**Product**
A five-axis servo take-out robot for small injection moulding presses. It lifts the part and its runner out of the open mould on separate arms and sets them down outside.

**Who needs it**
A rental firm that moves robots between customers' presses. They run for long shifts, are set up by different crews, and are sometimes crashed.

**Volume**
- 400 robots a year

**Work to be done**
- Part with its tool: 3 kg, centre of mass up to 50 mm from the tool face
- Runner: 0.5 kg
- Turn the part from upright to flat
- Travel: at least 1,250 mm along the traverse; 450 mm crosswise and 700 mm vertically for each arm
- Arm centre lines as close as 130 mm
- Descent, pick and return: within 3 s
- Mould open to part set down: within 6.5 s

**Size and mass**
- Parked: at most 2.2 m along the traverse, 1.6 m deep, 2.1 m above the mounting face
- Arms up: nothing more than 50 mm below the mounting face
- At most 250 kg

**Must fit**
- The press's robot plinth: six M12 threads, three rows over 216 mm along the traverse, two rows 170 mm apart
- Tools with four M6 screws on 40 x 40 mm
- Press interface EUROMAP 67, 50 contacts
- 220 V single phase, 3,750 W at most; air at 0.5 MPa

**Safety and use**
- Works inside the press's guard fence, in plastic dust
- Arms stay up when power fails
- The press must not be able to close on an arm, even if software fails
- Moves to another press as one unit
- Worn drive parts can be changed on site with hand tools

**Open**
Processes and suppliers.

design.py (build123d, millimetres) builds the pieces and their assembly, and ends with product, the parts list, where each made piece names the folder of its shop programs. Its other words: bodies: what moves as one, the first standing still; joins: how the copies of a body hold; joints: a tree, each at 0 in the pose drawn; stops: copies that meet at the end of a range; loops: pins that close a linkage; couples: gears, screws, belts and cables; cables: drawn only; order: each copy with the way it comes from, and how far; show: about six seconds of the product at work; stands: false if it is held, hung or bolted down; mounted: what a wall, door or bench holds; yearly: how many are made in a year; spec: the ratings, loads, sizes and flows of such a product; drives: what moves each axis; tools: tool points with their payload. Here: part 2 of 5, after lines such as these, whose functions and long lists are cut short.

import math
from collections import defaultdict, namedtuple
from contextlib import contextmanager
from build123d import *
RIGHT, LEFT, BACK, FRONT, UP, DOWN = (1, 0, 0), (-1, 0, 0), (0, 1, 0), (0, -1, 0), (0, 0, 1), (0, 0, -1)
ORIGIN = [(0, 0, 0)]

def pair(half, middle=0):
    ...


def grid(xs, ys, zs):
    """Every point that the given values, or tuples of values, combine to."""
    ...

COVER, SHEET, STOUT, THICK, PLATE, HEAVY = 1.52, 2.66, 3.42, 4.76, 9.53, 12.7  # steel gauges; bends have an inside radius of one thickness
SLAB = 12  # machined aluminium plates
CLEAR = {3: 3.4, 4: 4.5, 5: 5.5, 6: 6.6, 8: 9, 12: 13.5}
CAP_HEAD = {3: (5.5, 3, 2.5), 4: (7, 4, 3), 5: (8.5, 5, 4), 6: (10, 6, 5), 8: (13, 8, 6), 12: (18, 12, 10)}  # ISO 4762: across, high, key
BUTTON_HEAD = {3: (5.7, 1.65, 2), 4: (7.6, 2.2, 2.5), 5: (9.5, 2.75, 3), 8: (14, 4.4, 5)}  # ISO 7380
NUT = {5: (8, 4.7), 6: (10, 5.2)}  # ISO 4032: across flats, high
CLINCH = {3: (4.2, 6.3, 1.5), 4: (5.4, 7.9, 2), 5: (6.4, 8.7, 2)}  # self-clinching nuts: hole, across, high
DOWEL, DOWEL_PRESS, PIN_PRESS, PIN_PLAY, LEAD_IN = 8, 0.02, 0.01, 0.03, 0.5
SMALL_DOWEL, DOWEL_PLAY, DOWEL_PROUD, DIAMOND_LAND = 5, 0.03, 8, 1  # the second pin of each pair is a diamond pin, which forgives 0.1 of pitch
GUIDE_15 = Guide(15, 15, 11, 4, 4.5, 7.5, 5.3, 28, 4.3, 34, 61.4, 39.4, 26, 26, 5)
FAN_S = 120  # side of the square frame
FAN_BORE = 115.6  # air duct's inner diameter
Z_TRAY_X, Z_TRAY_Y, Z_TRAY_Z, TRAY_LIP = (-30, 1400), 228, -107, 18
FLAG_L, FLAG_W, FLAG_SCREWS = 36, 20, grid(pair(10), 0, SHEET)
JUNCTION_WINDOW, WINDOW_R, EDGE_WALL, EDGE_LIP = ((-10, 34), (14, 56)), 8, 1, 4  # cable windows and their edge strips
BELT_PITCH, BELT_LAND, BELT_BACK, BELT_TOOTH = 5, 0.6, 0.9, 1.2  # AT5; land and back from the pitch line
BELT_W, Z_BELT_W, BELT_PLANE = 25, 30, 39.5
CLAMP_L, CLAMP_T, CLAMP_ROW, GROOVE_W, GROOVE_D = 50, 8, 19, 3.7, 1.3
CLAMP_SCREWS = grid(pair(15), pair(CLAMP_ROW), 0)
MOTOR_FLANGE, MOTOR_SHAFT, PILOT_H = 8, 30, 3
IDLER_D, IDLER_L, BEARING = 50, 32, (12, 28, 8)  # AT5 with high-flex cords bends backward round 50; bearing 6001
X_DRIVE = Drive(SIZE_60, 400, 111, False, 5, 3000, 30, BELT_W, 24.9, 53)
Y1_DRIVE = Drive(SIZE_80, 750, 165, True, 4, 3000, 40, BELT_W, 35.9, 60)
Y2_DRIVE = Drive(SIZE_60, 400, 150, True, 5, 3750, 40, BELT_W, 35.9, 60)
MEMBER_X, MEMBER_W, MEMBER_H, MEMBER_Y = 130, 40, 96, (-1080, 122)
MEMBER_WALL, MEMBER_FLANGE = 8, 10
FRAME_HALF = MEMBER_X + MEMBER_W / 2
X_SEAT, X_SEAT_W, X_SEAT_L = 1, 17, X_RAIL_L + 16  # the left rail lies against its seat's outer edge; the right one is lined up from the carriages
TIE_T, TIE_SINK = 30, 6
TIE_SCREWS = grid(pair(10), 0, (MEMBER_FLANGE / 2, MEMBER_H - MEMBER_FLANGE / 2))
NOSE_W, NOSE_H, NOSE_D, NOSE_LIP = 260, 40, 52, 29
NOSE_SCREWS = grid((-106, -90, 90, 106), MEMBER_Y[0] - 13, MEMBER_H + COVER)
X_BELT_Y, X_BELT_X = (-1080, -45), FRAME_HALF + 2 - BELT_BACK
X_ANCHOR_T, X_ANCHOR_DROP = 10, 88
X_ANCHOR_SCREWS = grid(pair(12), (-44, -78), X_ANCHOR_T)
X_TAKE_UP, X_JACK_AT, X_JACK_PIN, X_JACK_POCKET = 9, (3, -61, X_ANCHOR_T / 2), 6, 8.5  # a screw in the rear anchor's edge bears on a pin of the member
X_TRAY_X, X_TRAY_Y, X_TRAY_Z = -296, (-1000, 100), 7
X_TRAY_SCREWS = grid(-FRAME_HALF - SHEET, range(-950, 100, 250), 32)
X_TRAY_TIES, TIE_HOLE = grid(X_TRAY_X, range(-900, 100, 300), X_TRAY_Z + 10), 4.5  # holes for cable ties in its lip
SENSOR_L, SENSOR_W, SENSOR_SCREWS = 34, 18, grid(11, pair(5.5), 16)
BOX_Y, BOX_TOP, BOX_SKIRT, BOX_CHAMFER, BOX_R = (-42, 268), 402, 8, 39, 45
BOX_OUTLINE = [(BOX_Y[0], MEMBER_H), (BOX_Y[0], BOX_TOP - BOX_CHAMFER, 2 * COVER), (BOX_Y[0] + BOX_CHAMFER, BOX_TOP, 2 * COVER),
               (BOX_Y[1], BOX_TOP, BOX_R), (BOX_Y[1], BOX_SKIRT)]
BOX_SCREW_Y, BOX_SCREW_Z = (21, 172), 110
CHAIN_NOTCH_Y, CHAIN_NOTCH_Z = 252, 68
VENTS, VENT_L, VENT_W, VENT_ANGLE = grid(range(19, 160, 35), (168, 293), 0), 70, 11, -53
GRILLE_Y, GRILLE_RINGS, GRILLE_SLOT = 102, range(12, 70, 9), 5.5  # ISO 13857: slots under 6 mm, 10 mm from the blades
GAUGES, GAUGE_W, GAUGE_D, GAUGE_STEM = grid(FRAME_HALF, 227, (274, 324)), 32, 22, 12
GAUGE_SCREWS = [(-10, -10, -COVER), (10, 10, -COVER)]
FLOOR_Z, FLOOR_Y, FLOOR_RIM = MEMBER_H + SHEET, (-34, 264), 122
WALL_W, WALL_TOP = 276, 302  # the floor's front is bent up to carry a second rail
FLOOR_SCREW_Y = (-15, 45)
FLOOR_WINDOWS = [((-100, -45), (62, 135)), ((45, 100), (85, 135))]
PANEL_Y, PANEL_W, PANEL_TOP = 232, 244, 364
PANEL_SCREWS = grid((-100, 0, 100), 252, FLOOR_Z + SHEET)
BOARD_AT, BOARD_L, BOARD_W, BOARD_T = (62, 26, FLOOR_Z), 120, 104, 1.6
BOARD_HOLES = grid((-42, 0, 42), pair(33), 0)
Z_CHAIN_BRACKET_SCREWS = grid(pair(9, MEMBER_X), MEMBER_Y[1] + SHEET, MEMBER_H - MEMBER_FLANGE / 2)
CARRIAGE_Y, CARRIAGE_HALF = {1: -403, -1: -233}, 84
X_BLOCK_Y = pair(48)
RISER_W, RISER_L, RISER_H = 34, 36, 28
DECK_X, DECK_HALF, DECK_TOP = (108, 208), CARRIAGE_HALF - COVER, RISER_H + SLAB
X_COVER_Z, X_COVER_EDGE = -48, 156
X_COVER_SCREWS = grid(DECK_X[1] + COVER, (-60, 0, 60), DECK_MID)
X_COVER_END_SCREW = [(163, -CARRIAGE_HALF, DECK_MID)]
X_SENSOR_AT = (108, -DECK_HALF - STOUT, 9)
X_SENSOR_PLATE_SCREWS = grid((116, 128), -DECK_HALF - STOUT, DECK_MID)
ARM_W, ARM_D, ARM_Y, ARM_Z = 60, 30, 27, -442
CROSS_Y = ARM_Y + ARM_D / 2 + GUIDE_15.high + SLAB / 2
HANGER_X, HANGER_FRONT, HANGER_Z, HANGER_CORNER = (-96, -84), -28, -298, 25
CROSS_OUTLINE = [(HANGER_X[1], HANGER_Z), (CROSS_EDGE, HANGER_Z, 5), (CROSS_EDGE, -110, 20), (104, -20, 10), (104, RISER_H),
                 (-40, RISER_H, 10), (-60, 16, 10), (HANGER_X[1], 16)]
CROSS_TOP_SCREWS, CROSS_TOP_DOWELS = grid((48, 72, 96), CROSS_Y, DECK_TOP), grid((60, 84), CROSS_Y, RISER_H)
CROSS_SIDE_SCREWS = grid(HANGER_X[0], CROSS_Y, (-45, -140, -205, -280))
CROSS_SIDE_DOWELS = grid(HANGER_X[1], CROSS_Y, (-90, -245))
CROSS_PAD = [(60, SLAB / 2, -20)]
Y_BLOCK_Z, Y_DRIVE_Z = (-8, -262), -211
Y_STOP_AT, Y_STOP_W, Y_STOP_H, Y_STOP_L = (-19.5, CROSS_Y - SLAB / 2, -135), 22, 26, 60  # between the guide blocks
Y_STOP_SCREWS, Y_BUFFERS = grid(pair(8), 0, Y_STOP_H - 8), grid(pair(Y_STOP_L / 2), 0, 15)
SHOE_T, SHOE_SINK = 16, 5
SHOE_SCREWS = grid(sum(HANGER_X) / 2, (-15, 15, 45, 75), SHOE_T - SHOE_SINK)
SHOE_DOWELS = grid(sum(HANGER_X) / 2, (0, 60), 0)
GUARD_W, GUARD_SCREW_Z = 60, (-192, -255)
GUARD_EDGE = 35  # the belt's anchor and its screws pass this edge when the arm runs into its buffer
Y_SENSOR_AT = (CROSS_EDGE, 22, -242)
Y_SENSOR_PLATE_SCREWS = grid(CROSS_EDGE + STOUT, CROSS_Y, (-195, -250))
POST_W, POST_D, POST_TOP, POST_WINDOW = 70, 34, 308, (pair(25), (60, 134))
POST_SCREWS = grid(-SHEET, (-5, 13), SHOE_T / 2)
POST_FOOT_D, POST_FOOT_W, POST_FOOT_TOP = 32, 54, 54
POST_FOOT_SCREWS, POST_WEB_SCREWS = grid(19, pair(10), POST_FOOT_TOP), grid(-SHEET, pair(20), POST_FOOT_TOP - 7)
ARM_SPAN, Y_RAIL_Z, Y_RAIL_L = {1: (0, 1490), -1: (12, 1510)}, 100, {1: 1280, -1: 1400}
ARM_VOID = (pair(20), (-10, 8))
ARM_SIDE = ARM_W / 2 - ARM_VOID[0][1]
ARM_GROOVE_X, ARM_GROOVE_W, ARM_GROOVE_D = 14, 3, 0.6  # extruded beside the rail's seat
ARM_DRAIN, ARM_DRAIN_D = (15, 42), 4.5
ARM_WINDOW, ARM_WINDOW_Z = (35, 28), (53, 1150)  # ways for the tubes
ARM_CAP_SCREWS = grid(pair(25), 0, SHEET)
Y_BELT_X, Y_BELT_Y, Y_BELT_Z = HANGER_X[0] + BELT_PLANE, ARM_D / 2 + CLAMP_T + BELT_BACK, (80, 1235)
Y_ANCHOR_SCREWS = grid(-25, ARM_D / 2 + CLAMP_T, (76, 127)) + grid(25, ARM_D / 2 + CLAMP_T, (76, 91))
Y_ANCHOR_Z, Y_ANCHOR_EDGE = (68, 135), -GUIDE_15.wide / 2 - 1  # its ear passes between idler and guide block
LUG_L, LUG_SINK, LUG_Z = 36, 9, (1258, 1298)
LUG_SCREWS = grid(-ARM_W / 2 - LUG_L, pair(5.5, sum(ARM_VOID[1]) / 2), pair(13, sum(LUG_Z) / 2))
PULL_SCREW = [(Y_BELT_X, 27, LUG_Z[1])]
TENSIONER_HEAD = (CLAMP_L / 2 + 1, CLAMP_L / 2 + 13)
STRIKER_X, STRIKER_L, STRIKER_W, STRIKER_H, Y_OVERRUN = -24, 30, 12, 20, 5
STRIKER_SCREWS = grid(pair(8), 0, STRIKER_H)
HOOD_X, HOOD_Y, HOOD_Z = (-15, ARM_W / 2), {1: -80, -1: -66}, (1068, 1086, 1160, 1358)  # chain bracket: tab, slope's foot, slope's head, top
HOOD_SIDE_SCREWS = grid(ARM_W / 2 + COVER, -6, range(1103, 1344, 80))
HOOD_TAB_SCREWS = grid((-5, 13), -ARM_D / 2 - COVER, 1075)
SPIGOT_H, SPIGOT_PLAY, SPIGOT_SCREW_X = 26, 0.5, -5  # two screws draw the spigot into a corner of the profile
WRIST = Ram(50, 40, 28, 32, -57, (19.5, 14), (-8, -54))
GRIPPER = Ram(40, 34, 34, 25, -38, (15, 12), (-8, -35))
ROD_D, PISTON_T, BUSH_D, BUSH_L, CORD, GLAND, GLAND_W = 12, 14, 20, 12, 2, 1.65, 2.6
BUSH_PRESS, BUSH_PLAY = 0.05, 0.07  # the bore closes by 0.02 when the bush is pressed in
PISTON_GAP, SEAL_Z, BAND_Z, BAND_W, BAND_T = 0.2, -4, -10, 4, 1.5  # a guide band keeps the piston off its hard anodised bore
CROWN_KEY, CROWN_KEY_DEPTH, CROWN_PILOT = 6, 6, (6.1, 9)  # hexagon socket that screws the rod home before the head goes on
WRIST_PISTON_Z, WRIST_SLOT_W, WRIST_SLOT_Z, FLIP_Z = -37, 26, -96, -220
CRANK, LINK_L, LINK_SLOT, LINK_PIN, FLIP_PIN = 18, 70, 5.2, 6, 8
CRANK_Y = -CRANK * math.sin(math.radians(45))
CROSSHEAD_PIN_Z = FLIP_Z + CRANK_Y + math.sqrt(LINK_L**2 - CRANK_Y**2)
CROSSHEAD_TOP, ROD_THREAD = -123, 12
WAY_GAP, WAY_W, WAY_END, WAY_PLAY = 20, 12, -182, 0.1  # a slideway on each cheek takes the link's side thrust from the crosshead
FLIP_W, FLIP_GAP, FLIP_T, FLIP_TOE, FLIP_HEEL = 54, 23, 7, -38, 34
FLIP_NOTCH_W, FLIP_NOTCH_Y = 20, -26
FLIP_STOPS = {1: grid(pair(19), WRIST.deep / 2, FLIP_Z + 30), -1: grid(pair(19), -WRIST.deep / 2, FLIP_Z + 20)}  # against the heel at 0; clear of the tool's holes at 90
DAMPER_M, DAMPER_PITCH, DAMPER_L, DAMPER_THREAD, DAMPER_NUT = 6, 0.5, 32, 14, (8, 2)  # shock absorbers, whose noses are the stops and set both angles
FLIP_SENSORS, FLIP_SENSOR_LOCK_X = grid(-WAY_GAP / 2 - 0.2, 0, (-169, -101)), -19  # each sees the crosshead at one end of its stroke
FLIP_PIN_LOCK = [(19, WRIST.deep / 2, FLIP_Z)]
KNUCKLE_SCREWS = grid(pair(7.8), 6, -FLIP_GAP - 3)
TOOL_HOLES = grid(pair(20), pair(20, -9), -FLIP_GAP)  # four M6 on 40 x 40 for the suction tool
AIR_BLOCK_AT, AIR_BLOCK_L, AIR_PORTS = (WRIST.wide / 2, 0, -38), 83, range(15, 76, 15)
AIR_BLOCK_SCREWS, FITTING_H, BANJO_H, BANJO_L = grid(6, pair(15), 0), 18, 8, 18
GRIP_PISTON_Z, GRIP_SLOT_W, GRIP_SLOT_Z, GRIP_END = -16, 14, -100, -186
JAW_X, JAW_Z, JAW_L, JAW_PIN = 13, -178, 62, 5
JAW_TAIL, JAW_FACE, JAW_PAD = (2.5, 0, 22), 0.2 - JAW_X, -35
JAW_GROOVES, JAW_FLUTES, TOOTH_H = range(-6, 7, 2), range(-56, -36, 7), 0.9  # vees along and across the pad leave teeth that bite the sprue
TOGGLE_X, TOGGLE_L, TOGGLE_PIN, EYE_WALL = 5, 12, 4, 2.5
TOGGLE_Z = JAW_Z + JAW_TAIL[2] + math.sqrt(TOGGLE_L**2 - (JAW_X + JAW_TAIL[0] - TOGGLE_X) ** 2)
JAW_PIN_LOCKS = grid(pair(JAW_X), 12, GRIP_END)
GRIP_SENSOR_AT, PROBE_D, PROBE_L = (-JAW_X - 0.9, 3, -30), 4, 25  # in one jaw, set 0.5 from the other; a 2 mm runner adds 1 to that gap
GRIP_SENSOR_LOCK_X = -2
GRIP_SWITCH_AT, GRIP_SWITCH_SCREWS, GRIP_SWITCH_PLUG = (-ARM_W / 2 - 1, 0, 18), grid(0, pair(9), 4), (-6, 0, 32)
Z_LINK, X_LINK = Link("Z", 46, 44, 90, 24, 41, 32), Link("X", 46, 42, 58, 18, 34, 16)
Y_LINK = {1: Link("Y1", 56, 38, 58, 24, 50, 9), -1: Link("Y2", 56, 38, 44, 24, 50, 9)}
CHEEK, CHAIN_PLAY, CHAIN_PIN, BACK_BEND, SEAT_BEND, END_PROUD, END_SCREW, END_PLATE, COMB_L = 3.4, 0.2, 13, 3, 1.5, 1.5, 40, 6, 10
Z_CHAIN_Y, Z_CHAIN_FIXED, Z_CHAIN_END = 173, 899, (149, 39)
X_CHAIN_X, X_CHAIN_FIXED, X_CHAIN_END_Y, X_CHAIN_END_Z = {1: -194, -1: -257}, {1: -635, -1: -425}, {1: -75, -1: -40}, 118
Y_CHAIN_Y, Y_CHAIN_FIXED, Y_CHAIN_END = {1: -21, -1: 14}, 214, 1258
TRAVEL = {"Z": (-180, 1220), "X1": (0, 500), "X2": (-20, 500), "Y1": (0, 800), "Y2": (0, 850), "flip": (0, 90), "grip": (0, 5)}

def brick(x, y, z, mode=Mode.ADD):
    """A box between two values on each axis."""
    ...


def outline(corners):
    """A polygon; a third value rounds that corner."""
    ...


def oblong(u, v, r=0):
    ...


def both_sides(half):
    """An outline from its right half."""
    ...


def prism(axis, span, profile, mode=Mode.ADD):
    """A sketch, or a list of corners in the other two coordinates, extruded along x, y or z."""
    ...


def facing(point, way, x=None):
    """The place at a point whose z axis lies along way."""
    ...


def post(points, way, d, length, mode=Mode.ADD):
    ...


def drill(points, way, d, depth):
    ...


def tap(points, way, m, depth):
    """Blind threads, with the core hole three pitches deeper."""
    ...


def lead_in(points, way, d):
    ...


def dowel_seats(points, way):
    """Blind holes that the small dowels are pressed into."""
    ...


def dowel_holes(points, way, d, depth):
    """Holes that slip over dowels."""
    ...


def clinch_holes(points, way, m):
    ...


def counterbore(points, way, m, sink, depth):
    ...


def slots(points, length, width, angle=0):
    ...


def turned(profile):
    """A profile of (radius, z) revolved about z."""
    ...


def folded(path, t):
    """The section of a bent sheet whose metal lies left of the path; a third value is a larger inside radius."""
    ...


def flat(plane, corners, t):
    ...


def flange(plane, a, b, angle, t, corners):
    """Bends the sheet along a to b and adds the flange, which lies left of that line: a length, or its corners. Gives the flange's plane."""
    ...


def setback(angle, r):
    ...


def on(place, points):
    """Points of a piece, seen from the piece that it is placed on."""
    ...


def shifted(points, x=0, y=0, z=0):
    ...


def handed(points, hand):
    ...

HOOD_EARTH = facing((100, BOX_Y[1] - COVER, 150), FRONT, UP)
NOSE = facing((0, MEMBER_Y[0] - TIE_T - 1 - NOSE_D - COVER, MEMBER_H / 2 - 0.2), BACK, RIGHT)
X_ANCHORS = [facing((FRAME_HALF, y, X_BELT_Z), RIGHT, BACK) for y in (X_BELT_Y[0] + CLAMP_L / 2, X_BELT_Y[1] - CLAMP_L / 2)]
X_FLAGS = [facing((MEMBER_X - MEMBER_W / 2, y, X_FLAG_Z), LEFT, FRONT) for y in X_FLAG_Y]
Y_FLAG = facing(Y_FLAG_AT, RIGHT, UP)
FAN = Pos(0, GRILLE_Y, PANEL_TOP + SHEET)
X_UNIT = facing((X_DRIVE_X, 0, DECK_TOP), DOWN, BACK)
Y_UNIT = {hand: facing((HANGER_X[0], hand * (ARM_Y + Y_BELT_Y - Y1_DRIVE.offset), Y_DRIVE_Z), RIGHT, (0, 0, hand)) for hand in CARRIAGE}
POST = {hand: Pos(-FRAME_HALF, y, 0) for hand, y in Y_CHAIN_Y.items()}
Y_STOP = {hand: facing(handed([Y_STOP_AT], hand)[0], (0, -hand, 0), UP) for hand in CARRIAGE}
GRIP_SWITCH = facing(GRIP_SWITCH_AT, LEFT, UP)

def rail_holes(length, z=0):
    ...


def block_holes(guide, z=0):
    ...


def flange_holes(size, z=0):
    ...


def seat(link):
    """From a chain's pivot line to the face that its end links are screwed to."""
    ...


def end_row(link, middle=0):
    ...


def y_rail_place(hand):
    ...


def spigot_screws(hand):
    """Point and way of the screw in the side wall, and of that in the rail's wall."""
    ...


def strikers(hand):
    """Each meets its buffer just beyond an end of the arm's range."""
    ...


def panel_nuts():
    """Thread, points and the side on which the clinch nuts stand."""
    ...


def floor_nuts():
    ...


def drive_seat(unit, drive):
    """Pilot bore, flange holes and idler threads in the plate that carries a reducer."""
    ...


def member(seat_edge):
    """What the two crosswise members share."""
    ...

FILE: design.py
def make_right_member():
    with BuildPart() as p:
        member(-X_SEAT_W / 2)
        drill([q for a in X_ANCHORS for q in shifted(on(a, X_ANCHOR_SCREWS), -MEMBER_X - X_ANCHOR_T)], LEFT, 6, MEMBER_WALL)
        drill([(MEMBER_W / 2, y, z) for _, y, z in on(X_ANCHORS[1], [X_JACK_AT])], LEFT, X_JACK_PIN - DOWEL_PRESS, MEMBER_WALL)
        drill([q for f in X_FLAGS for q in shifted(on(f, FLAG_SCREWS), SHEET - MEMBER_X)], RIGHT, 4, MEMBER_WALL)
        tap(shifted(Z_CHAIN_BRACKET_SCREWS, -MEMBER_X, -SHEET), FRONT, 4, 11)
    return p.part


def make_end_tie():
    with BuildPart() as p:
        prism("y", (-TIE_T, 0), oblong(pair(FRAME_HALF), (0, MEMBER_H), 2))
        drill([q for x in pair(MEMBER_X) for q in shifted(TIE_SCREWS, x)], FRONT, CLEAR[5], TIE_T)
        for side in (1, -1):  # the screw heads lie below the nose cover's slopes
            brick((side * (MEMBER_X - MEMBER_W / 2), side * FRAME_HALF), (-TIE_T, TIE_SINK - TIE_T), (0, MEMBER_H), Mode.SUBTRACT)
        tap(shifted(NOSE_SCREWS, y=-MEMBER_Y[0], z=-COVER), DOWN, 4, 9)
    return p.part


def make_nose_cover():
    """A folded hip roof: the face, four slopes, and a lip on each that lies on the end tie."""
    tip, rim, gap = (NOSE_W / 2, NOSE_H / 2), (FRAME_HALF + 0.3, MEMBER_H / 2 + 0.2), 0.8
    angles = [math.degrees(math.atan2(NOSE_D, b - a)) for a, b in zip(tip, rim)]
    x, y = [a - setback(angle, COVER) for a, angle in zip(tip, angles)]
    with BuildPart() as p:
        flat(Plane.XY, oblong(pair(x), pair(y)), COVER)
        for k, a, b in ((0, (x, y - gap), (x, gap - y)), (1, (gap - x, y), (x - gap, y))):
            width, angle = math.dist(a, b), angles[k]
            flare = rim[1 - k] - gap - width / 2
            slope = math.hypot(NOSE_D, rim[k] - tip[k]) - setback(angle, COVER) - setback(90 - angle, COVER)
            for s in (1, -1):
                roof = flange(Plane.XY, (s * a[0], s * a[1]), (s * b[0], s * b[1]), angle, COVER,
                              [(0, 0), (width, 0), (width + flare, slope), (-flare, slope)])
                flange(roof, (-flare, slope), (width + flare, slope), 90 - angle, COVER, NOSE_LIP)
        drill(on(NOSE.inverse(), NOSE_SCREWS), BACK, CLEAR[4], COVER)
    return p.part


def make_x_belt_anchor():
    rebate = X_BELT_X + BELT_BACK - FRAME_HALF
    with BuildPart() as p:
        prism("z", (0, X_ANCHOR_T), oblong(pair(CLAMP_L / 2), (-X_ANCHOR_DROP, CLAMP_L / 2), 3))
        brick(pair(CLAMP_L / 2), pair(CLAMP_L / 2 + 2), (0, rebate), Mode.SUBTRACT)
        prism("z", (0, X_ANCHOR_T), slots(X_ANCHOR_SCREWS, CLEAR[6] + X_TAKE_UP, CLEAR[6]), Mode.SUBTRACT)
        prism("z", (0, X_JACK_POCKET), slots([X_JACK_AT], CLEAR[6] + X_TAKE_UP, CLEAR[6]), Mode.SUBTRACT)
        drill([X_JACK_AT], RIGHT, 5, CLAMP_L / 2)
        drill(CLAMP_SCREWS, UP, CLEAR[5], X_ANCHOR_T)
    return p.part


def make_x_chain_tray():
    low, y = X_TRAY_Z - SHEET, X_TRAY_Y[0]
    with BuildPart() as p:
        prism("y", X_TRAY_Y, folded([(X_TRAY_X, low + TRAY_LIP), (X_TRAY_X, low), (-FRAME_HALF, low), (-FRAME_HALF, low + 38)], SHEET))
        prism("x", (X_TRAY_X, X_TRAY_X + SHEET), [(y, low + 7), (y + 30, low + TRAY_LIP), (y, low + TRAY_LIP)], Mode.SUBTRACT)
        drill(X_TRAY_SCREWS, RIGHT, CLEAR[5], SHEET)
        drill(X_TRAY_TIES, RIGHT, TIE_HOLE, SHEET)
        for hand, lane in X_CHAIN_X.items():
            drill(grid(end_row(X_LINK, lane), X_CHAIN_FIXED[hand] + END_SCREW, low), UP, CLEAR[5], SHEET)
    return p.part


def make_z_chain_bracket():
    x, z = Z_CHAIN_END[0] - END_SCREW, Z_CHAIN_END[1] + seat(Z_LINK)
    with BuildPart() as p:
        prism("x", (x - 14, FRAME_HALF - 4), folded([(MEMBER_Y[1], MEMBER_H - 0.2), (MEMBER_Y[1], z), (Z_CHAIN_Y + Z_LINK.wide / 2, z)], SHEET))
        brick(pair(14, x - 14), pair(2 * SHEET, MEMBER_Y[1]), pair(4, MEMBER_H), Mode.SUBTRACT)  # room for the floor's edge strip
        drill(Z_CHAIN_BRACKET_SCREWS, FRONT, CLEAR[4], SHEET)
        drill(grid(x, end_row(Z_LINK, Z_CHAIN_Y), z), UP, CLEAR[5], SHEET)
    return p.part


# ======== Control box

def make_box_floor():
    half = FRAME_HALF - COVER
    with BuildPart() as p:
        rims = (FLOOR_Y[0] + 3 * SHEET, FLOOR_Y[1])
        prism("y", rims, folded([(-half, FLOOR_RIM), (-half, MEMBER_H), (half, MEMBER_H), (half, FLOOR_RIM)], SHEET))
        prism("x", pair(WALL_W / 2), folded([(FLOOR_Y[0] - SHEET, WALL_TOP), (FLOOR_Y[0] - SHEET, MEMBER_H), (rims[0], MEMBER_H)], SHEET))
        for window in FLOOR_WINDOWS:
            prism("z", (MEMBER_H, FLOOR_Z), oblong(*window, WINDOW_R), Mode.SUBTRACT)
        drill(grid(pair(MEMBER_X), FLOOR_SCREW_Y, FLOOR_Z), DOWN, CLEAR[5], SHEET)
        for m, points, side in floor_nuts():
            clinch_holes(points, -Vector(side), m)
    return p.part


def make_mounting_panel():
    with BuildPart() as p:
        prism("x", pair(PANEL_W / 2), folded([(GRILLE_Y - 66, PANEL_TOP), (PANEL_Y, PANEL_TOP), (PANEL_Y, FLOOR_Z), (FLOOR_Y[1] - 2, FLOOR_Z)], SHEET))
        drill(PANEL_SCREWS, DOWN, CLEAR[5], SHEET)
        drill(on(FAN, ORIGIN), DOWN, FAN_BORE, SHEET)
        for m, points, side in panel_nuts():
            clinch_holes(points, -Vector(side), m)
    return p.part


def make_box_hood():
    path = [(c[0], c[1], c[2] - COVER) if len(c) > 2 else c for c in reversed(BOX_OUTLINE)]
    with BuildPart() as p:
        prism("x", pair(FRAME_HALF - COVER), folded(path, COVER))
        with BuildSketch(Plane((0, GRILLE_Y, BOX_TOP))):
            for r in reversed(GRILLE_RINGS):
                Circle(r + GRILLE_SLOT / 2)
                Circle(r - GRILLE_SLOT / 2, mode=Mode.SUBTRACT)
            for angle in (45, -45):
                Rectangle(2 * FAN_S, 4, rotation=angle, mode=Mode.SUBTRACT)
        extrude(amount=-COVER, mode=Mode.SUBTRACT)
        drill(on(HOOD_EARTH, ORIGIN), BACK, CLEAR[5], COVER)  # earth stud
    return p.part


def box_side(lower_edge):
    prism("x", (0, COVER), BOX_OUTLINE + lower_edge + [(MEMBER_Y[1] + 1, MEMBER_H)])
    prism("x", (0, COVER), slots(VENTS, VENT_L, VENT_W, VENT_ANGLE), Mode.SUBTRACT)
    drill(grid(0, BOX_SCREW_Y, BOX_SCREW_Z), RIGHT, CLEAR[4], COVER)


def make_box_left_side():
    with BuildPart() as p:
        box_side([(MEMBER_Y[1] + 60, BOX_SKIRT), (MEMBER_Y[1] + 60, CHAIN_NOTCH_Z, 6), (MEMBER_Y[1] + 1, CHAIN_NOTCH_Z)])  # cable way
    return p.part


def make_box_right_side():
    with BuildPart() as p:
        box_side([(CHAIN_NOTCH_Y, BOX_SKIRT), (CHAIN_NOTCH_Y, CHAIN_NOTCH_Z, 2), (MEMBER_Y[1] + 1, CHAIN_NOTCH_Z)])
        for _, y, z in GAUGES:
            drill([(0, y, z)], RIGHT, 14, COVER)
            drill(on(facing((COVER, y, z), RIGHT, BACK), GAUGE_SCREWS), RIGHT, CLEAR[3], COVER)
    return p.part


def make_relay_board():
    with BuildPart() as p:
        brick(pair(BOARD_L / 2), pair(BOARD_W / 2), (0, BOARD_T))
        drill(BOARD_HOLES, UP, 3.2, BOARD_T)
    return p.part


# ======== Crosswise carriages

def x_block_screws(x, z):
    return [q for y in X_BLOCK_Y for q in shifted(block_holes(GUIDE_15, z), x, y)]


def make_shoe():
    with BuildPart() as p:
        prism("z", (0, SHOE_T), oblong((-FRAME_HALF, HANGER_X[1]), pair(CARRIAGE_HALF), 2))
        counterbore(x_block_screws(-MEMBER_X, SHOE_T), DOWN, 4, SHOE_SINK - 1, SHOE_T)
        counterbore(shifted({*SHOE_SCREWS, *handed(SHOE_SCREWS, -1)}, z=SHOE_SINK), DOWN, 5, SHOE_SINK, SHOE_T)  # drilled for either hand
        dowel_holes({*SHOE_DOWELS, *handed(SHOE_DOWELS, -1)}, UP, SMALL_DOWEL, DOWEL_PROUD + 2)
        tap([q for hand in POST for q in on(POST[hand], shifted(POST_SCREWS, SHEET))], RIGHT, 5, 10)
        drill([(x, y, 0) for hand in POST for x, y, _ in on(POST[hand], POST_FOOT_SCREWS)], UP, 6, SHOE_T)
    return p.part


def hanger(hand, drive):
    back = CROSS_Y + SLAB / 2
    corners = [(HANGER_FRONT, 0), (HANGER_FRONT, HANGER_Z + HANGER_CORNER, 3), (HANGER_FRONT + HANGER_CORNER, HANGER_Z, 3), (back, HANGER_Z), (back, 0)]
    with BuildPart() as p:
        prism("x", HANGER_X, [(hand * c[0], *c[1:]) for c in corners])
        drive_seat(Y_UNIT[hand], drive)
        drill(handed(CROSS_SIDE_SCREWS, hand), RIGHT, CLEAR[6], SLAB)
        dowel_holes(handed(CROSS_SIDE_DOWELS, hand), LEFT, SMALL_DOWEL, SLAB)
        dowel_seats(handed(SHOE_DOWELS, hand), DOWN)
        tap([(x, hand * y, 0) for x, y, _ in SHOE_SCREWS], DOWN, 5, 12)
        tap(grid(sum(HANGER_X) / 2, hand * HANGER_FRONT, GUARD_SCREW_Z), (0, hand, 0), 4, 8)
    return p.part


def make_product_hanger():
    return hanger(1, Y1_DRIVE)


def make_runner_hanger():
    return hanger(-1, Y2_DRIVE)


def y_block_screws(y):
    return [(x, y, z + along) for z in Y_BLOCK_Z for along, x, _ in block_holes(GUIDE_15)]


def make_cross_plate():
    with BuildPart() as p:
        prism("y", pair(SLAB / 2), CROSS_OUTLINE)
        drill(y_block_screws(SLAB / 2), FRONT, CLEAR[4], SLAB)
        drill(CROSS_PAD, FRONT, 6, SLAB)
        drill([(x, SLAB / 2, z) for x, _, z in on(Y_STOP[1], Y_STOP_SCREWS)], FRONT, 5, SLAB)
        tap(shifted(CROSS_TOP_SCREWS, 0, -CROSS_Y, -SLAB), DOWN, 6, 15)
        tap(shifted(CROSS_SIDE_SCREWS, SLAB, -CROSS_Y), RIGHT, 6, 15)
        dowel_seats(shifted(CROSS_TOP_DOWELS, y=-CROSS_Y), DOWN)
        dowel_seats(shifted(CROSS_SIDE_DOWELS, y=-CROSS_Y), RIGHT)
        tap(shifted(Y_SENSOR_PLATE_SCREWS, -STOUT, -CROSS_Y), LEFT, 4, 9)
    return p.part


def make_y_stop():
    """Carries a buffer at each end."""
    with BuildPart() as p:
        prism("z", (0, Y_STOP_H), oblong(pair(Y_STOP_L / 2), pair(Y_STOP_W / 2), 1))
        counterbore([(x, y, Y_STOP_H) for x, y, _ in Y_STOP_SCREWS], DOWN, 5, Y_STOP_H - Y_STOP_SCREWS[0][2], Y_STOP_H)
        for point, way in zip(Y_BUFFERS, (RIGHT, LEFT)):
            tap([point], way, 6, 12)
    return p.part


def make_post_foot():
    """Stands inside the chain post and holds it upright."""
    with BuildPart() as p:
        prism("z", (SHOE_T, POST_FOOT_TOP), oblong((0, POST_FOOT_D), pair(POST_FOOT_W / 2), 2))
        drill(POST_FOOT_SCREWS, DOWN, CLEAR[6], POST_FOOT_TOP)
        tap(shifted(POST_WEB_SCREWS, SHEET), RIGHT, 5, 10)
    return p.part


def make_riser():
    with BuildPart() as p:
        prism("z", (0, RISER_H), oblong(pair(RISER_W / 2), pair(RISER_L / 2), 2))
        drill(block_holes(GUIDE_15), UP, CLEAR[4], RISER_H)
    return p.part


def make_drive_plate():
    """Has through holes only in its faces, so that the runner carriage takes it upside down."""
    left, right = DECK_X
    corners = [(left, -DECK_HALF, 2), (right, -DECK_HALF, 3), (right, DECK_HALF, 3), (38, DECK_HALF, 3), (38, 66, 3), (62, 66, 10), (left, 40, 10)]
    with BuildPart() as p:
        prism("z", (RISER_H, DECK_TOP), corners)
        drive_seat(X_UNIT, X_DRIVE)
        drill(x_block_screws(MEMBER_X, DECK_TOP), DOWN, CLEAR[4], SLAB)
        drill(CROSS_TOP_SCREWS, DOWN, CLEAR[6], SLAB)
        for z, way in ((0, UP), (SLAB, DOWN)):
            dowel_holes(shifted(CROSS_TOP_DOWELS, z=z), way, SMALL_DOWEL, SLAB)
        tap(shifted(X_COVER_SCREWS, -COVER), LEFT, 4, 8)
        tap(shifted(X_COVER_END_SCREW, y=COVER) + shifted(X_SENSOR_PLATE_SCREWS, y=STOUT), BACK, 4, 9)
    return p.part


def make_drive_cover():
    x = DECK_X[1] + COVER
    with BuildPart() as p:
        prism("z", (X_COVER_Z, DECK_TOP), folded([(X_COVER_EDGE, -CARRIAGE_HALF), (x, -CARRIAGE_HALF), (x, CARRIAGE_HALF), (X_COVER_EDGE, CARRIAGE_HALF)], COVER))
        brick(pair(10, X_COVER_EDGE), pair(CARRIAGE_HALF), pair(17, DECK_TOP - BELT_PLANE), Mode.SUBTRACT)
        drill(X_COVER_SCREWS, LEFT, CLEAR[4], COVER)
        drill(X_COVER_END_SCREW, BACK, CLEAR[4], 2 * CARRIAGE_HALF)
    return p.part


def make_belt_guard():
    path = [(GUARD_EDGE, HANGER_Z), (HANGER_FRONT + HANGER_CORNER, HANGER_Z), (HANGER_FRONT, HANGER_Z + HANGER_CORNER), (HANGER_FRONT, GUARD_SCREW_Z[0] + 10)]
    with BuildPart() as p:
        prism("x", pair(GUARD_W / 2), folded(path, COVER))
        drill(grid(pair((GUARD_W - SLAB) / 2), HANGER_FRONT, GUARD_SCREW_Z), FRONT, CLEAR[4], COVER)
    return p.part


def make_x_sensor_plate():
    x, _, z = X_SENSOR_AT
    with BuildPart() as p:
        prism("y", pair(STOUT / 2), oblong((x - 11, x + 27), (z + 4, DECK_TOP), 3))
        drill([(u, -STOUT, w) for u, _, w in X_SENSOR_PLATE_SCREWS], BACK, CLEAR[4], 2 * STOUT)
        drill([(x + across, -STOUT, z + along) for along, across, _ in SENSOR_SCREWS], BACK, 3, 2 * STOUT)
    return p.part


def make_y_sensor_plate():
    _, y, z = Y_SENSOR_AT
    with BuildPart() as p:
        prism("x", pair(STOUT / 2), [(y + 2, z - 14, 3), (CROSS_Y - 14, z - 34, 3), (CROSS_Y + 6, z - 34, 3), (CROSS_Y + 6, z + 60, 3),
                                     (CROSS_Y - 14, z + 60, 3), (y + 2, z + 14, 3)])
        drill([(-STOUT, v, w) for _, v, w in Y_SENSOR_PLATE_SCREWS], RIGHT, CLEAR[4], 2 * STOUT)
        drill([(-STOUT, y + along, z + across) for along, across, _ in SENSOR_SCREWS], RIGHT, 3, 2 * STOUT)
    return p.part


def make_chain_post():
    half, foot, reach = POST_W / 2 - 2 * SHEET, SHOE_T + 1, POST_D - 2 * SHEET
    web, high = Plane((-SHEET, 0, 0), BACK, RIGHT), POST_TOP - foot
    cheek = [(0, 0), (high, 0), (high, reach - 16, 3), (high - 60, reach, 20), (0, reach, 2)]
    with BuildPart() as p:
        flat(web, both_sides([(half - 3, 0, 2), (half - 3, foot), (half, foot), (half, POST_TOP)]), SHEET)
        flange(web, (-half, foot), (-half, POST_TOP), 90, SHEET, cheek)
        flange(web, (half, POST_TOP), (half, foot), 90, SHEET, [(high - c[0], *c[1:]) for c in cheek])
        prism("x", (-SHEET, 0), oblong(*POST_WINDOW, WINDOW_R), Mode.SUBTRACT)
        drill(POST_SCREWS + POST_WEB_SCREWS + grid(-SHEET, end_row(Y_LINK[1]), Y_CHAIN_FIXED - END_SCREW), RIGHT, CLEAR[5], SHEET)
    return p.part


def chain_arm(hand, span):
    """Takes the moving end of a crosswise chain to the chain post."""
    z, lane = X_CHAIN_END_Z + seat(X_LINK), X_CHAIN_X[hand] + FRAME_HALF
    with BuildPart() as p:
        prism("y", span, folded([(lane - X_LINK.wide / 2, z), (-SHEET, z), (-SHEET, Y_CHAIN_FIXED - END_SCREW + 10)], STOUT))
        if span[0] < -POST_W / 2:
            brick((-4 * STOUT, 0), (span[0], 4 - POST_W / 2), (z, POST_TOP), Mode.SUBTRACT)
        drill(grid(-SHEET, end_row(Y_LINK[hand]), Y_CHAIN_FIXED - END_SCREW), LEFT, CLEAR[5], STOUT)
        drill(grid(end_row(X_LINK, lane), X_CHAIN_END_Y[hand] + END_SCREW - Y_CHAIN_Y[hand], z), UP, CLEAR[5], STOUT)
    return p.part


def make_short_chain_arm():
    return chain_arm(1, (-62, 30))


def make_long_chain_arm():
    return chain_arm(-1, (-34, 28))


# ======== Vertical arms

def arm_section(hand):
    with BuildSketch() as sketch:
        add(outline(oblong(pair(ARM_W / 2), pair(ARM_D / 2), 1.5)))
        add(outline(oblong(ARM_VOID[0], [hand * y for y in ARM_VOID[1]], 2)), mode=Mode.SUBTRACT)
        with Locations(*[(x, hand * ARM_D / 2) for x in pair(ARM_GROOVE_X)]):
            Rectangle(ARM_GROOVE_W, 2 * ARM_GROOVE_D, mode=Mode.SUBTRACT)
    return sketch.sketch

def arm_profile(hand):
    inward, outward = (0, hand, 0), (0, -hand, 0)
    with BuildPart() as p:
        prism("z", ARM_SPAN[hand], arm_section(hand))
        for side, z in zip((hand, -hand), ARM_WINDOW_Z):
            prism("y", (0, side * ARM_D / 2), oblong(pair(ARM_WINDOW[0] / 2), pair(ARM_WINDOW[1] / 2, z), 6), Mode.SUBTRACT)
        drill(on(y_rail_place(hand), rail_holes(Y_RAIL_L[hand])), outward, 4, ARM_D / 2)
        tap(handed(shifted(Y_ANCHOR_SCREWS, y=-CLAMP_T), hand), outward, 5, 10)
        tap([q for place in strikers(hand) for q in on(place, shifted(STRIKER_SCREWS, z=-STRIKER_H))], outward, 5, 12)
        drill(handed(shifted(HOOD_TAB_SCREWS, y=COVER), hand), inward, 4, ARM_D / 2)
        drill([(ARM_DRAIN[0], -hand * ARM_D / 2, ARM_SPAN[hand][0] + ARM_DRAIN[1])], inward, ARM_DRAIN_D, ARM_D / 2)
        drill(handed(shifted(HOOD_SIDE_SCREWS, -COVER), hand) + shifted(on(Y_FLAG, FLAG_SCREWS), -SHEET), LEFT, 4, ARM_SIDE)
        drill(handed(shifted(LUG_SCREWS, LUG_L), hand), RIGHT, 5, ARM_SIDE + 2)
        for point, way in spigot_screws(hand):
            drill([point], -Vector(way), CLEAR[5], ARM_SIDE + 2)
        tap(shifted(ARM_CAP_SCREWS, z=ARM_SPAN[hand][1] - SHEET), DOWN, 5, 10)
    return p.part


def make_product_arm():
    return arm_profile(1)


def make_runner_arm():
    return arm_profile(-1)


def make_arm_cap():
    with BuildPart() as p:
        prism("z", (0, SHEET), oblong(pair(ARM_W / 2 + 2), (-ARM_D / 2, ARM_D / 2 + 24), 2))
        drill(ARM_CAP_SCREWS, DOWN, CLEAR[5], SHEET)
    return p.part


def make_y_belt_anchor():
    (left, right), (low, high) = pair(CLAMP_L / 2, Y_BELT_X), (Y_BELT_Z[0], Y_BELT_Z[0] + CLAMP_L)
    bottom, top = Y_ANCHOR_Z
    corners = [(left, low, 3), (right, bottom, 10), (ARM_W / 2, bottom, 3), (ARM_W / 2, Y_RAIL_Z - 1, 3), (Y_ANCHOR_EDGE, Y_RAIL_Z - 1, 5),
               (Y_ANCHOR_EDGE, top, 3), (right, top, 5), (Y_BELT_X + IDLER_L / 2, high, 5), (left, high, 3)]
    with BuildPart() as p:
        prism("y", pair(CLAMP_T / 2), corners)
        holes = [(x, z) for x, _, z in Y_ANCHOR_SCREWS] + [(Y_BELT_X + across, (low + high) / 2 + along) for along, across, _ in CLAMP_SCREWS]
        drill([(x, CLAMP_T / 2, z) for x, z in holes], FRONT, CLEAR[5], CLAMP_T)
    return p.part


def make_tensioner():
    """Holds the upper end of an arm's belt."""
    head = TENSIONER_HEAD
    with BuildPart() as p:
        brick(pair(CLAMP_L / 2), (0, CLAMP_T), (-CLAMP_L / 2, head[1]))
        brick(pair(CLAMP_L / 2), (0, 18), head)
        drill([(across, 0, along) for along, across, _ in CLAMP_SCREWS], BACK, CLEAR[5], CLAMP_T)
        drill([(0, PULL_SCREW[0][1] - ARM_D / 2, head[1])], DOWN, 6, head[1] - head[0])
    return p.part


def make_tension_lug():
    mid = sum(LUG_Z) / 2
    with BuildPart() as p:
        prism("z", (LUG_Z[0] - mid, LUG_Z[1] - mid), oblong((-ARM_W / 2 - LUG_L, -ARM_W / 2), (-14, 35), 2))
        counterbore(shifted(LUG_SCREWS, z=-mid), RIGHT, 5, LUG_SINK, LUG_L)
        drill(shifted(PULL_SCREW, z=-mid), DOWN, CLEAR[6], LUG_Z[1] - LUG_Z[0])
    return p.part


def make_striker():
    with BuildPart() as p:
        prism("z", (0, STRIKER_H), oblong(pair(STRIKER_L / 2), pair(STRIKER_W / 2), 1))
        drill(STRIKER_SCREWS, DOWN, CLEAR[5], STRIKER_H)
    return p.part


def chain_bracket(hand):
    """Face, two cheeks and a sloping floor with a tab, folded from one blank."""
    tab, foot, head, top = HOOD_Z
    left, right, depth = HOOD_X[0] + COVER, HOOD_X[1] - COVER, -ARM_D / 2 - HOOD_Y[hand]
    angle = math.degrees(math.atan2(depth, head - foot))
    low, face = head + setback(angle, COVER), Plane((0, HOOD_Y[hand] - COVER, 0), UP, BACK)
    slope = math.hypot(depth, head - foot) - setback(angle, COVER) - setback(angle, 2 * COVER)
    high, drop, inner = top - low, low - foot, depth - COVER
    with BuildPart() as p:
        flat(face, oblong((low, top), (left, right)), COVER)
        flange(face, (low + 2, right), (top, right), 90, COVER,
               [(0, 0), (high - 2, 0), (high - 2, inner + 15, 2), (-drop, inner + 15, 2), (-drop, inner)])
        flange(face, (top, left), (low + 2, left), 90, COVER, 26)  # the far cheek
        floor = flange(face, (low, left), (low, right), angle, COVER, slope)
        flange(floor, (0, slope), (right - left, slope), -angle, COVER, foot - tab)
        drill(HOOD_SIDE_SCREWS, LEFT, CLEAR[4], COVER)
        drill(HOOD_TAB_SCREWS, BACK, CLEAR[4], COVER)
        drill(grid(HOOD_X[1], end_row(Y_LINK[hand], hand * Y_CHAIN_Y[hand] - ARM_Y), Y_CHAIN_END - END_SCREW), RIGHT, CLEAR[5], COVER)
        if hand < 0:
            mirror(about=Plane.XZ, mode=Mode.REPLACE)
    return p.part


def make_product_chain_bracket():
    return chain_bracket(1)


def make_runner_chain_bracket():
    return chain_bracket(-1)


# ======== Flip wrist and runner gripper

def head_screws(ram, z):
    return grid(pair(ram.screws[0]), pair(ram.screws[1]), z)


def cylinder_head(ram):
    """Closes the bore below and plugs into the arm above."""
    (left, right), (front, back) = ARM_VOID
    with BuildPart() as p:
        prism("z", (0, ram.head), oblong(pair(ARM_W / 2 + 1), pair(ram.deep / 2 + 1), 2))
        prism("z", (ram.head, ram.head + SPIGOT_H), oblong((left + SPIGOT_PLAY, right), (front + SPIGOT_PLAY, back), 3))
        post(ORIGIN, DOWN, ram.bore - 0.06, 3)
        levels = p.edges().group_by(Axis.Z)
        chamfer(levels[0] + levels[-1], LEAD_IN)
        counterbore(head_screws(ram, ram.head + SPIGOT_H), DOWN, 4, ram.head + SPIGOT_H - 12, ram.head + SPIGOT_H)
        tap([(right, (front + back) / 2, ram.head + SPIGOT_H / 2)], LEFT, 5, 12)
        tap([(SPIGOT_SCREW_X, back, ram.head + SPIGOT_H / 2)], FRONT, 5, 11)
    return p.part


def make_wrist_head():
    return cylinder_head(WRIST)


def make_gripper_head():
    with BuildPart() as p:
        add(cylinder_head(GRIPPER))
        post(ORIGIN, DOWN, ROD_D, -GRIP_PISTON_Z - TRAVEL["grip"][1])  # stops the piston with the jaws open
        tap(on(GRIP_SWITCH, shifted(GRIP_SWITCH_SCREWS, z=-4)), RIGHT, 4, 8)
    return p.part


def cylinder_bore(ram, slot_z):
    """Bore, seats for head seal, rod bush and rod seal, both M5 ports and the head's threads."""
    for d, depth in ((ram.bore + 2 * GLAND, GLAND_W), (ram.bore, -ram.floor), (BUSH_D, BUSH_L - ram.floor),
                     (ROD_D + 2 * GLAND, BUSH_L + GLAND_W - ram.floor), (ROD_D + 0.3, -slot_z)):
        drill(ORIGIN, DOWN, d, depth)
    lead_in([(0, 0, -GLAND_W)], DOWN, ram.bore)
    drill(grid(-ram.wide / 2, 0, ram.ports), RIGHT, 5, ram.wide / 2)
    tap(head_screws(ram, 0), DOWN, 4, 10)


def make_wrist_body():
    r = WRIST.deep / 2
    with BuildPart() as p:
        brick(pair(WRIST.wide / 2), pair(r), (FLIP_Z, 0))
        post([(-WRIST.wide / 2, 0, FLIP_Z)], RIGHT, 2 * r, WRIST.wide)  # the cheeks run parallel down to the pivot
        slot, gap, top = WRIST_SLOT_W / 2, WAY_GAP / 2, WRIST_SLOT_Z + 7
        prism("y", pair(r), both_sides([(slot, FLIP_Z - r), (slot, WAY_END - 8, 7), (gap, WAY_END, 3), (gap, top, 7)]), Mode.SUBTRACT)
        for side in (1, -1):
            prism("y", (side * WAY_W / 2, side * r), both_sides([(slot, FLIP_Z - r), (slot, top, 7)]), Mode.SUBTRACT)
        cylinder_bore(WRIST, WRIST_SLOT_Z)
        drill([(-WRIST.wide / 2, 0, FLIP_Z)], RIGHT, FLIP_PIN - PIN_PRESS, WRIST.wide)
        drill(FLIP_PIN_LOCK, FRONT, 4, r)
        for side, points in FLIP_STOPS.items():
            drill(points, (0, -side, 0), DAMPER_M, DAMPER_THREAD)
            drill(shifted(points, y=-side * DAMPER_THREAD), (0, -side, 0), CLEAR[DAMPER_M], WRIST.deep)
        drill(shifted(FLIP_SENSORS, 1), LEFT, PROBE_D + 0.1, WRIST.wide / 2)
        drill([(FLIP_SENSOR_LOCK_X, r, z) for _, _, z in FLIP_SENSORS], FRONT, 4, r)
        tap([(WRIST.wide / 2, y, z) for _, y, z in on(Pos(AIR_BLOCK_AT), AIR_BLOCK_SCREWS)], LEFT, 4, 8)
    return p.part


def make_rod_bush():
    r, bore = (BUSH_D + BUSH_PRESS) / 2, (ROD_D + BUSH_PLAY) / 2
    with BuildPart() as p:
        turned([(bore, 0), (r, 0), (r, 0.5 - BUSH_L), (r - 0.5, -BUSH_L), (bore, -BUSH_L)])
    return p.part


def piston_grooves():
    """Depth under the bore, and lower and upper flank, of the seal's groove and the guide band's."""
    return [(GLAND, *pair(GLAND_W / 2, SEAL_Z)), (BAND_T + 0.02, *pair(BAND_W / 2 + 0.1, BAND_Z))]


def piston_crown(ram):
    """Piston with its grooves, from the axis to the top of the rod."""
    r, bore = ram.bore / 2 - PISTON_GAP, ram.bore / 2
    grooves = [c for depth, low, high in piston_grooves() for c in ((r, high), (bore - depth, high), (bore - depth, low), (r, low))]
    return [(0, 0), (r - 0.5, 0), (r, -0.5), *grooves, (r, -PISTON_T), (ROD_D / 2, -PISTON_T)]


def piston_and_rod(ram, crown_z):
    end = CROSSHEAD_TOP - crown_z
    with BuildPart() as p:
        turned(piston_crown(ram) + [(ROD_D / 2, end + 0.8), (ROD_D / 2 - 0.5, end), (3.1, end), (3.1, end - 2.5), (4, end - 2.5),
                                    (4, end - ROD_THREAD + 0.8), (3.2, end - ROD_THREAD), (0, end - ROD_THREAD)])
        drill(ORIGIN, DOWN, *CROWN_PILOT)
        with BuildSketch():
            RegularPolygon(CROWN_KEY / 2, 6, major_radius=False)
        extrude(amount=-CROWN_KEY_DEPTH, mode=Mode.SUBTRACT)
    return p.part


def make_wrist_piston():
    return piston_and_rod(WRIST, WRIST_PISTON_Z)


def make_crosshead():
    top, half = CROSSHEAD_TOP - CROSSHEAD_PIN_Z, WRIST_SLOT_W / 2 - 0.1
    with BuildPart() as p:
        brick(pair(half), pair(12), (-8, top))
        brick(pair(LINK_SLOT / 2), pair(12), (-8, 8), Mode.SUBTRACT)
        for side in (1, -1):
            brick((side * (WAY_GAP / 2 - 0.1), side * half), pair((WAY_W + WAY_PLAY) / 2), (-8, top), Mode.SUBTRACT)
        drill([(-half, 0, 0)], RIGHT, LINK_PIN + PIN_PLAY, 2 * half)
        tap([(0, 0, top)], DOWN, 8, ROD_THREAD + 2)
    return p.part


def two_eyes(length, pin):
    wide = pin + 2 * EYE_WALL
    with BuildPart() as p:
        prism("z", pair(THICK / 2), slots([(length / 2, 0)], length + wide, wide))
        drill(grid((0, length), 0, -THICK / 2), UP, pin + PIN_PLAY, THICK)
    return p.part


def make_flip_link():
    return two_eyes(LINK_L, LINK_PIN)


def make_knuckle():
    half = WRIST_SLOT_W / 2 - 0.1
    with BuildPart() as p:
        prism("x", pair(half), [(-22, -FLIP_GAP), (14, -FLIP_GAP), (14, 10, 8), (-8, 10, 6), (-22, -6, 6)])
        brick(pair(LINK_SLOT / 2), (-22, 0), (-FLIP_GAP, 10), Mode.SUBTRACT)
        drill([(-half, 0, 0)], RIGHT, FLIP_PIN + PIN_PLAY, 2 * half)
        drill([(-half, CRANK_Y, CRANK_Y)], RIGHT, LINK_PIN + PIN_PLAY, 2 * half)
        tap([(x, y, -FLIP_GAP) for x, y, _ in KNUCKLE_SCREWS], UP, 4, 10)
    return p.part


def make_flip_plate():
    out = FLIP_GAP + FLIP_T
    with BuildPart() as p:
        prism("x", pair(FLIP_W / 2), [(FLIP_TOE, -out, 1), (out - 1, -out, 3), (out - 1, FLIP_HEEL, 1), (FLIP_GAP, FLIP_HEEL, 1),
                                      (FLIP_GAP, -FLIP_GAP, 6.5), (FLIP_TOE, -FLIP_GAP, 1)])
        prism("z", (-out, -FLIP_GAP), both_sides([(FLIP_NOTCH_W / 2, FLIP_TOE), (FLIP_NOTCH_W / 2, FLIP_NOTCH_Y, 7)]), Mode.SUBTRACT)
        counterbore([(x, y, -out) for x, y, _ in KNUCKLE_SCREWS], UP, 4, out + KNUCKLE_SCREWS[0][2], FLIP_T)
        drill(TOOL_HOLES, DOWN, 6, FLIP_T)
    return p.part


def make_air_block():
    foot = AIR_BLOCK_SCREWS[0][0]
    half = [(0, 20), (foot, 20), (foot, 7, 3.5), (AIR_BLOCK_L, 7, 3)]
    with BuildPart() as p:
        prism("z", pair(SLAB / 2), half + [(c[0], -c[1], *c[2:]) for c in reversed(half)])
        drill(grid(AIR_PORTS, 0, SLAB / 2), DOWN, 5, SLAB)
        drill(AIR_BLOCK_SCREWS, LEFT, CLEAR[4], foot)
    return p.part


def make_gripper_body():
    with BuildPart() as p:
        brick(pair(GRIPPER.wide / 2), pair(GRIPPER.deep / 2), (GRIP_END, 0))
        prism("x", pair(GRIPPER.wide / 2), both_sides([(GRIP_SLOT_W / 2, GRIP_END), (GRIP_SLOT_W / 2, GRIP_SLOT_Z + 6, 6)]), Mode.SUBTRACT)
        cylinder_bore(GRIPPER, GRIP_SLOT_Z)
        drill(grid(pair(JAW_X), -GRIPPER.deep / 2, JAW_Z), BACK, JAW_PIN - PIN_PRESS, GRIPPER.deep)
        drill(JAW_PIN_LOCKS, UP, 3, JAW_Z - GRIP_END)
    return p.part


def make_gripper_piston():
    return piston_and_rod(GRIPPER, GRIP_PISTON_Z)


def make_toggle_head():
    eye, half, top = TOGGLE_PIN / 2 + EYE_WALL, GRIP_SLOT_W / 2 - 0.1, CROSSHEAD_TOP - TOGGLE_Z
    with BuildPart() as p:
        prism("y", pair(half), both_sides([(TOGGLE_X + eye, -eye, 4), (TOGGLE_X + eye, top)]))
        brick(pair(TOGGLE_X + eye), pair(LINK_SLOT / 2), pair(eye + 1.5), Mode.SUBTRACT)
        drill(grid(pair(TOGGLE_X), -half, 0), BACK, TOGGLE_PIN + PIN_PLAY, 2 * half)
        tap([(0, 0, top)], DOWN, 8, ROD_THREAD + 2)
    return p.part


def make_toggle_link():
    return two_eyes(TOGGLE_L, TOGGLE_PIN)


def make_jaw():
    """Pivots at the origin; a toggle link in its forked tail shuts it. The toothed pad is induction hardened."""
    face, eye, half, (x, _, z) = JAW_FACE, TOGGLE_PIN / 2 + EYE_WALL, GRIP_SLOT_W / 2 - 0.1, JAW_TAIL
    relief = face + TOOTH_H + 0.3
    with BuildPart() as p:
        prism("y", pair(half), [(5, 0), (x + eye, z + eye, 4), (x - eye, z + eye, 4), (-4, 0), (-4, -14, 7), (relief, -25),
                                (relief, JAW_PAD + 2, 2), (face, JAW_PAD), (face, -JAW_L), (face + 12, -JAW_L, 3), (5, -36, 10)])
        for axis, span, places in (("z", (-JAW_L, JAW_PAD + 2), JAW_GROOVES), ("y", pair(half), JAW_FLUTES)):
            for at in places:
                prism(axis, span, [(face, at - TOOTH_H), (face + TOOTH_H, at), (face, at + TOOTH_H)], Mode.SUBTRACT)
        brick(pair(2 * eye, x), pair(LINK_SLOT / 2), pair(eye + 1.5, z), Mode.SUBTRACT)
        drill([(0, -half, 0)], BACK, JAW_PIN + PIN_PLAY, 2 * half)
        drill([(x, -half, z)], BACK, TOGGLE_PIN + PIN_PLAY, 2 * half)
        drill([GRIP_SENSOR_AT], RIGHT, PROBE_D + 0.1, PROBE_L)
        drill([(GRIP_SENSOR_LOCK_X, *GRIP_SENSOR_AT[1:])], FRONT, 3, 2 * half)
    return p.part


# ======== Bought pieces

def make_screw(m, length, heads=CAP_HEAD):
    across, high, key = heads[m]
    crown = [(across / 2, high - m / 10), (across / 2 - m / 10, high)] if heads is CAP_HEAD else [(across / 2, high / 5), (across * 0.4, high * 0.7), (key * 0.62, high)]
    with BuildPart() as p:
        turned([(0, -length), (m / 2, -length), (m / 2, 0), (across / 2, 0), *crown, (0, high)])
        with BuildSketch(Plane.XY.offset(high)):
            RegularPolygon(key / 2, 6, major_radius=False)
        extrude(amount=-0.55 * high, mode=Mode.SUBTRACT)
    return p.part


def make_button_screw(m, length):
    return make_screw(m, length, BUTTON_HEAD)


def make_set_screw(m, length):
    with BuildPart() as p:
        turned([(0, -length), (0.38 * m, -length), (m / 2, 0.12 * m - length), (m / 2, 0), (0, 0)])
        with BuildSketch():
            RegularPolygon(m / 4, 6, major_radius=False)
        extrude(amount=-0.55 * m, mode=Mode.SUBTRACT)
    return p.part


def hexagon_nut(m, flats, high):
    with BuildPart() as p:
        with BuildSketch():
            RegularPolygon(flats / 2, 6, major_radius=False)
            Circle(m / 2, mode=Mode.SUBTRACT)
        extrude(amount=high)
    return p.part


def make_nut(m):
    return hexagon_nut(m, *NUT[m])


def make_clinch_nut(m):
    hole, across, high = CLINCH[m]
    with BuildPart() as p:
        turned([(m / 2, -0.9), (hole / 2, -0.9), (hole / 2, 0), (across / 2, 0), (across / 2, high), (m / 2, high)])
    return p.part


def make_edge_strip(window, t):
    """A U section laid round a window in sheet that lies between z = 0 and t."""
    def grown(by):
        return oblong(*[(a - by, b + by) for a, b in window], WINDOW_R + by)

    with BuildPart() as p:
        prism("z", (0, t), grown(0))
        for span in ((-EDGE_WALL, 0), (t, t + EDGE_WALL)):
            prism("z", span, grown(EDGE_LIP))
        prism("z", (-EDGE_WALL, t + EDGE_WALL), grown(-EDGE_WALL), Mode.SUBTRACT)
    return p.part


def make_ring(bore, across, high):
    with BuildPart() as p:
        turned(oblong((bore / 2, across / 2), (0, high)))
    return p.part


def make_dowel(d, length):
    with BuildPart() as p:
        post(ORIGIN, UP, d, length)
        chamfer(p.edges().filter_by(GeomType.CIRCLE), 0.4)
    return p.part


def make_diamond_pin(d, length):
    """Its head is relieved along x, and bears on two lands."""
    with BuildPart() as p:
        add(make_dowel(d, length))
        for s in (1, -1):
            relief = [(s * DIAMOND_LAND / 2, -d / 2), (s * d, -d / 2), (s * d, d / 2), (s * DIAMOND_LAND / 2, d / 2), (s * d / 3, 0)]
            prism("z", (length - DOWEL_PROUD, length), relief, Mode.SUBTRACT)
    return p.part


def make_o_ring(bore):
    with BuildPart() as p:
        Torus((bore + CORD) / 2, CORD / 2)
    return p.part


def rail_section(g, play=0):
    w, n, h = g.rail_w / 2 + play, g.waist / 2 + play, g.rail_h
    return both_sides([(w, 0), (w, h * 0.45), (n, h * 0.58), (n, h * 0.68), (w, h * 0.8), (w, h * 0.95 + play), (w - h * 0.05, h + play)])


def make_rail(g, length):
    with BuildPart() as p:
        prism("x", pair(length / 2), rail_section(g))
        drill(rail_holes(length), UP, g.hole, g.rail_h)
        drill(rail_holes(length, g.rail_h), DOWN, g.head, g.sink)
    return p.part


def make_guide_block(g):
    """Origin on its top face."""
    with BuildPart() as p:
        brick(pair(g.steel / 2), pair(g.wide / 2), (g.gap - g.high, 0))
        brick(pair(g.long / 2), pair(g.wide / 2 - 0.5), (g.gap - g.high, -1.2))
        prism("x", pair(g.long / 2), [(y, z - g.high) for y, z in rail_section(g, 0.05)], Mode.SUBTRACT)
        drill(block_holes(g), DOWN, g.screw, g.deep)
    return p.part


def make_buffer(d, length):
    with BuildPart() as p:
        turned([(0, -10), (3, -10), (3, 0), (d / 2, 0), (d / 2, length, d / 8), (0, length)])
    return p.part


def keyed_shaft(size, span, play=0, mode=Mode.ADD):
    """A shaft with its DIN 6885 key, or with play the bore for it."""
    post([(0, 0, span[0])], UP, size.shaft + play, span[1] - span[0], mode)
    inset = 0 if play else 3
    brick((0, size.shaft / 2 + size.key * 0.4 + 5 * play), pair((size.key + play) / 2), (span[0] + inset, span[1] - inset), mode)


def motor_plugs(drive):
    """Mouths of the power and encoder plugs."""
    return grid(0, -drive.size.square / 2 - 13, (43 - drive.motor, 15 - drive.motor))


def make_motor(drive):
    size, half = drive.size, drive.size.square / 2
    notch = flange_holes(size)[-1][0] - 5
    with BuildPart() as p:
        prism("z", (28 - drive.motor, 0), oblong(pair(half), pair(half), 4))
        for sx, sy, _ in grid(pair(1), pair(1), 0):
            prism("z", (-drive.motor, -MOTOR_FLANGE), oblong((sx * notch, sx * size.square), (sy * notch, sy * size.square), 5), Mode.SUBTRACT)
        with BuildSketch(Plane.XY.offset(-drive.motor)):  # encoder cap
            RegularPolygon(half - 1, 8, major_radius=False, rotation=22.5)
        extrude(amount=28)
        chamfer(p.edges().group_by(Axis.Z)[0], 3)
        drill([(0, 0, -drive.motor)], UP, half, 0.6)
        post(ORIGIN, UP, size.pilot - 0.02, PILOT_H)
        for _, y, z in motor_plugs(drive):
            brick(pair(11), (y, y + 15), pair(9, z))
        drill(flange_holes(size), DOWN, CLEAR[5], MOTOR_FLANGE)
        drill([(0, 0, PILOT_H)], DOWN, size.shaft + 0.06, drive.motor - 10)
        drill([(0, 0, -15)], DOWN, half + 1, drive.motor - 55)
    return p.part


def make_rotor(drive):
    with BuildPart() as p:
        keyed_shaft(drive.size, (PILOT_H + 1, MOTOR_SHAFT))
        post([(0, 0, PILOT_H + 1)], DOWN, drive.size.shaft, drive.motor - 10)
        post([(0, 0, -15.05)], DOWN, drive.size.square / 2, drive.motor - 55.1)
    return p.part


def make_reducer(size):
    half, end = size.square / 2, -size.reducer
    with BuildPart() as p:
        prism("z", (-12, 0), oblong(pair(half + 1), pair(half + 1), 4))
        post([(0, 0, -12)], DOWN, size.barrel, 40)
        post([(0, 0, -52)], DOWN, size.square - 4, 6)
        prism("z", (end, -58), oblong(pair(half), pair(half), 5))
        post(ORIGIN, UP, size.pilot - 0.02, PILOT_H)
        drill(flange_holes(size), DOWN, 5, 10)
        drill(flange_holes(size, end), UP, 5, 10)
        drill([(0, 0, end)], UP, size.pilot, PILOT_H + 1)
        drill([(0, 0, end)], UP, size.shaft + 6.06, size.reducer + PILOT_H)
        drill([(0, 0, -20)], DOWN, size.square - 14, 20)
        drill([(0, 0, end + 8)], UP, size.shaft + 20, 26)
        drill([(0, half, end + 20)], FRONT, 14, 3)  # plug over the coupling's clamp screw
        drill(grid(pair(half - 11), half, end + 35), FRONT, 7, 1.5)  # heads of the adaptor's screws
    return p.part


def make_reducer_output(size):
    end = 2 * BELT_PLANE - size.shoulder - 0.5
    with BuildPart() as p:
        post([(0, 0, -20.05)], DOWN, size.square - 15, 19.9)
        post([(0, 0, -20.05)], UP, size.shaft + 6, 20.05 + size.shoulder)
        keyed_shaft(size, (size.shoulder, end))
        drill([(0, 0, end)], DOWN, 5, 12)
    return p.part


def make_reducer_input(size):
    start = 8.05 - size.reducer
    with BuildPart() as p:
        post([(0, 0, start)], UP, size.shaft + 19, 25.9)
        post([(0, 0, start)], UP, size.shaft + 6, -40.5 - start)
        keyed_shaft(size, (start, MOTOR_SHAFT + 1 - size.reducer), 0.02, Mode.SUBTRACT)
    return p.part
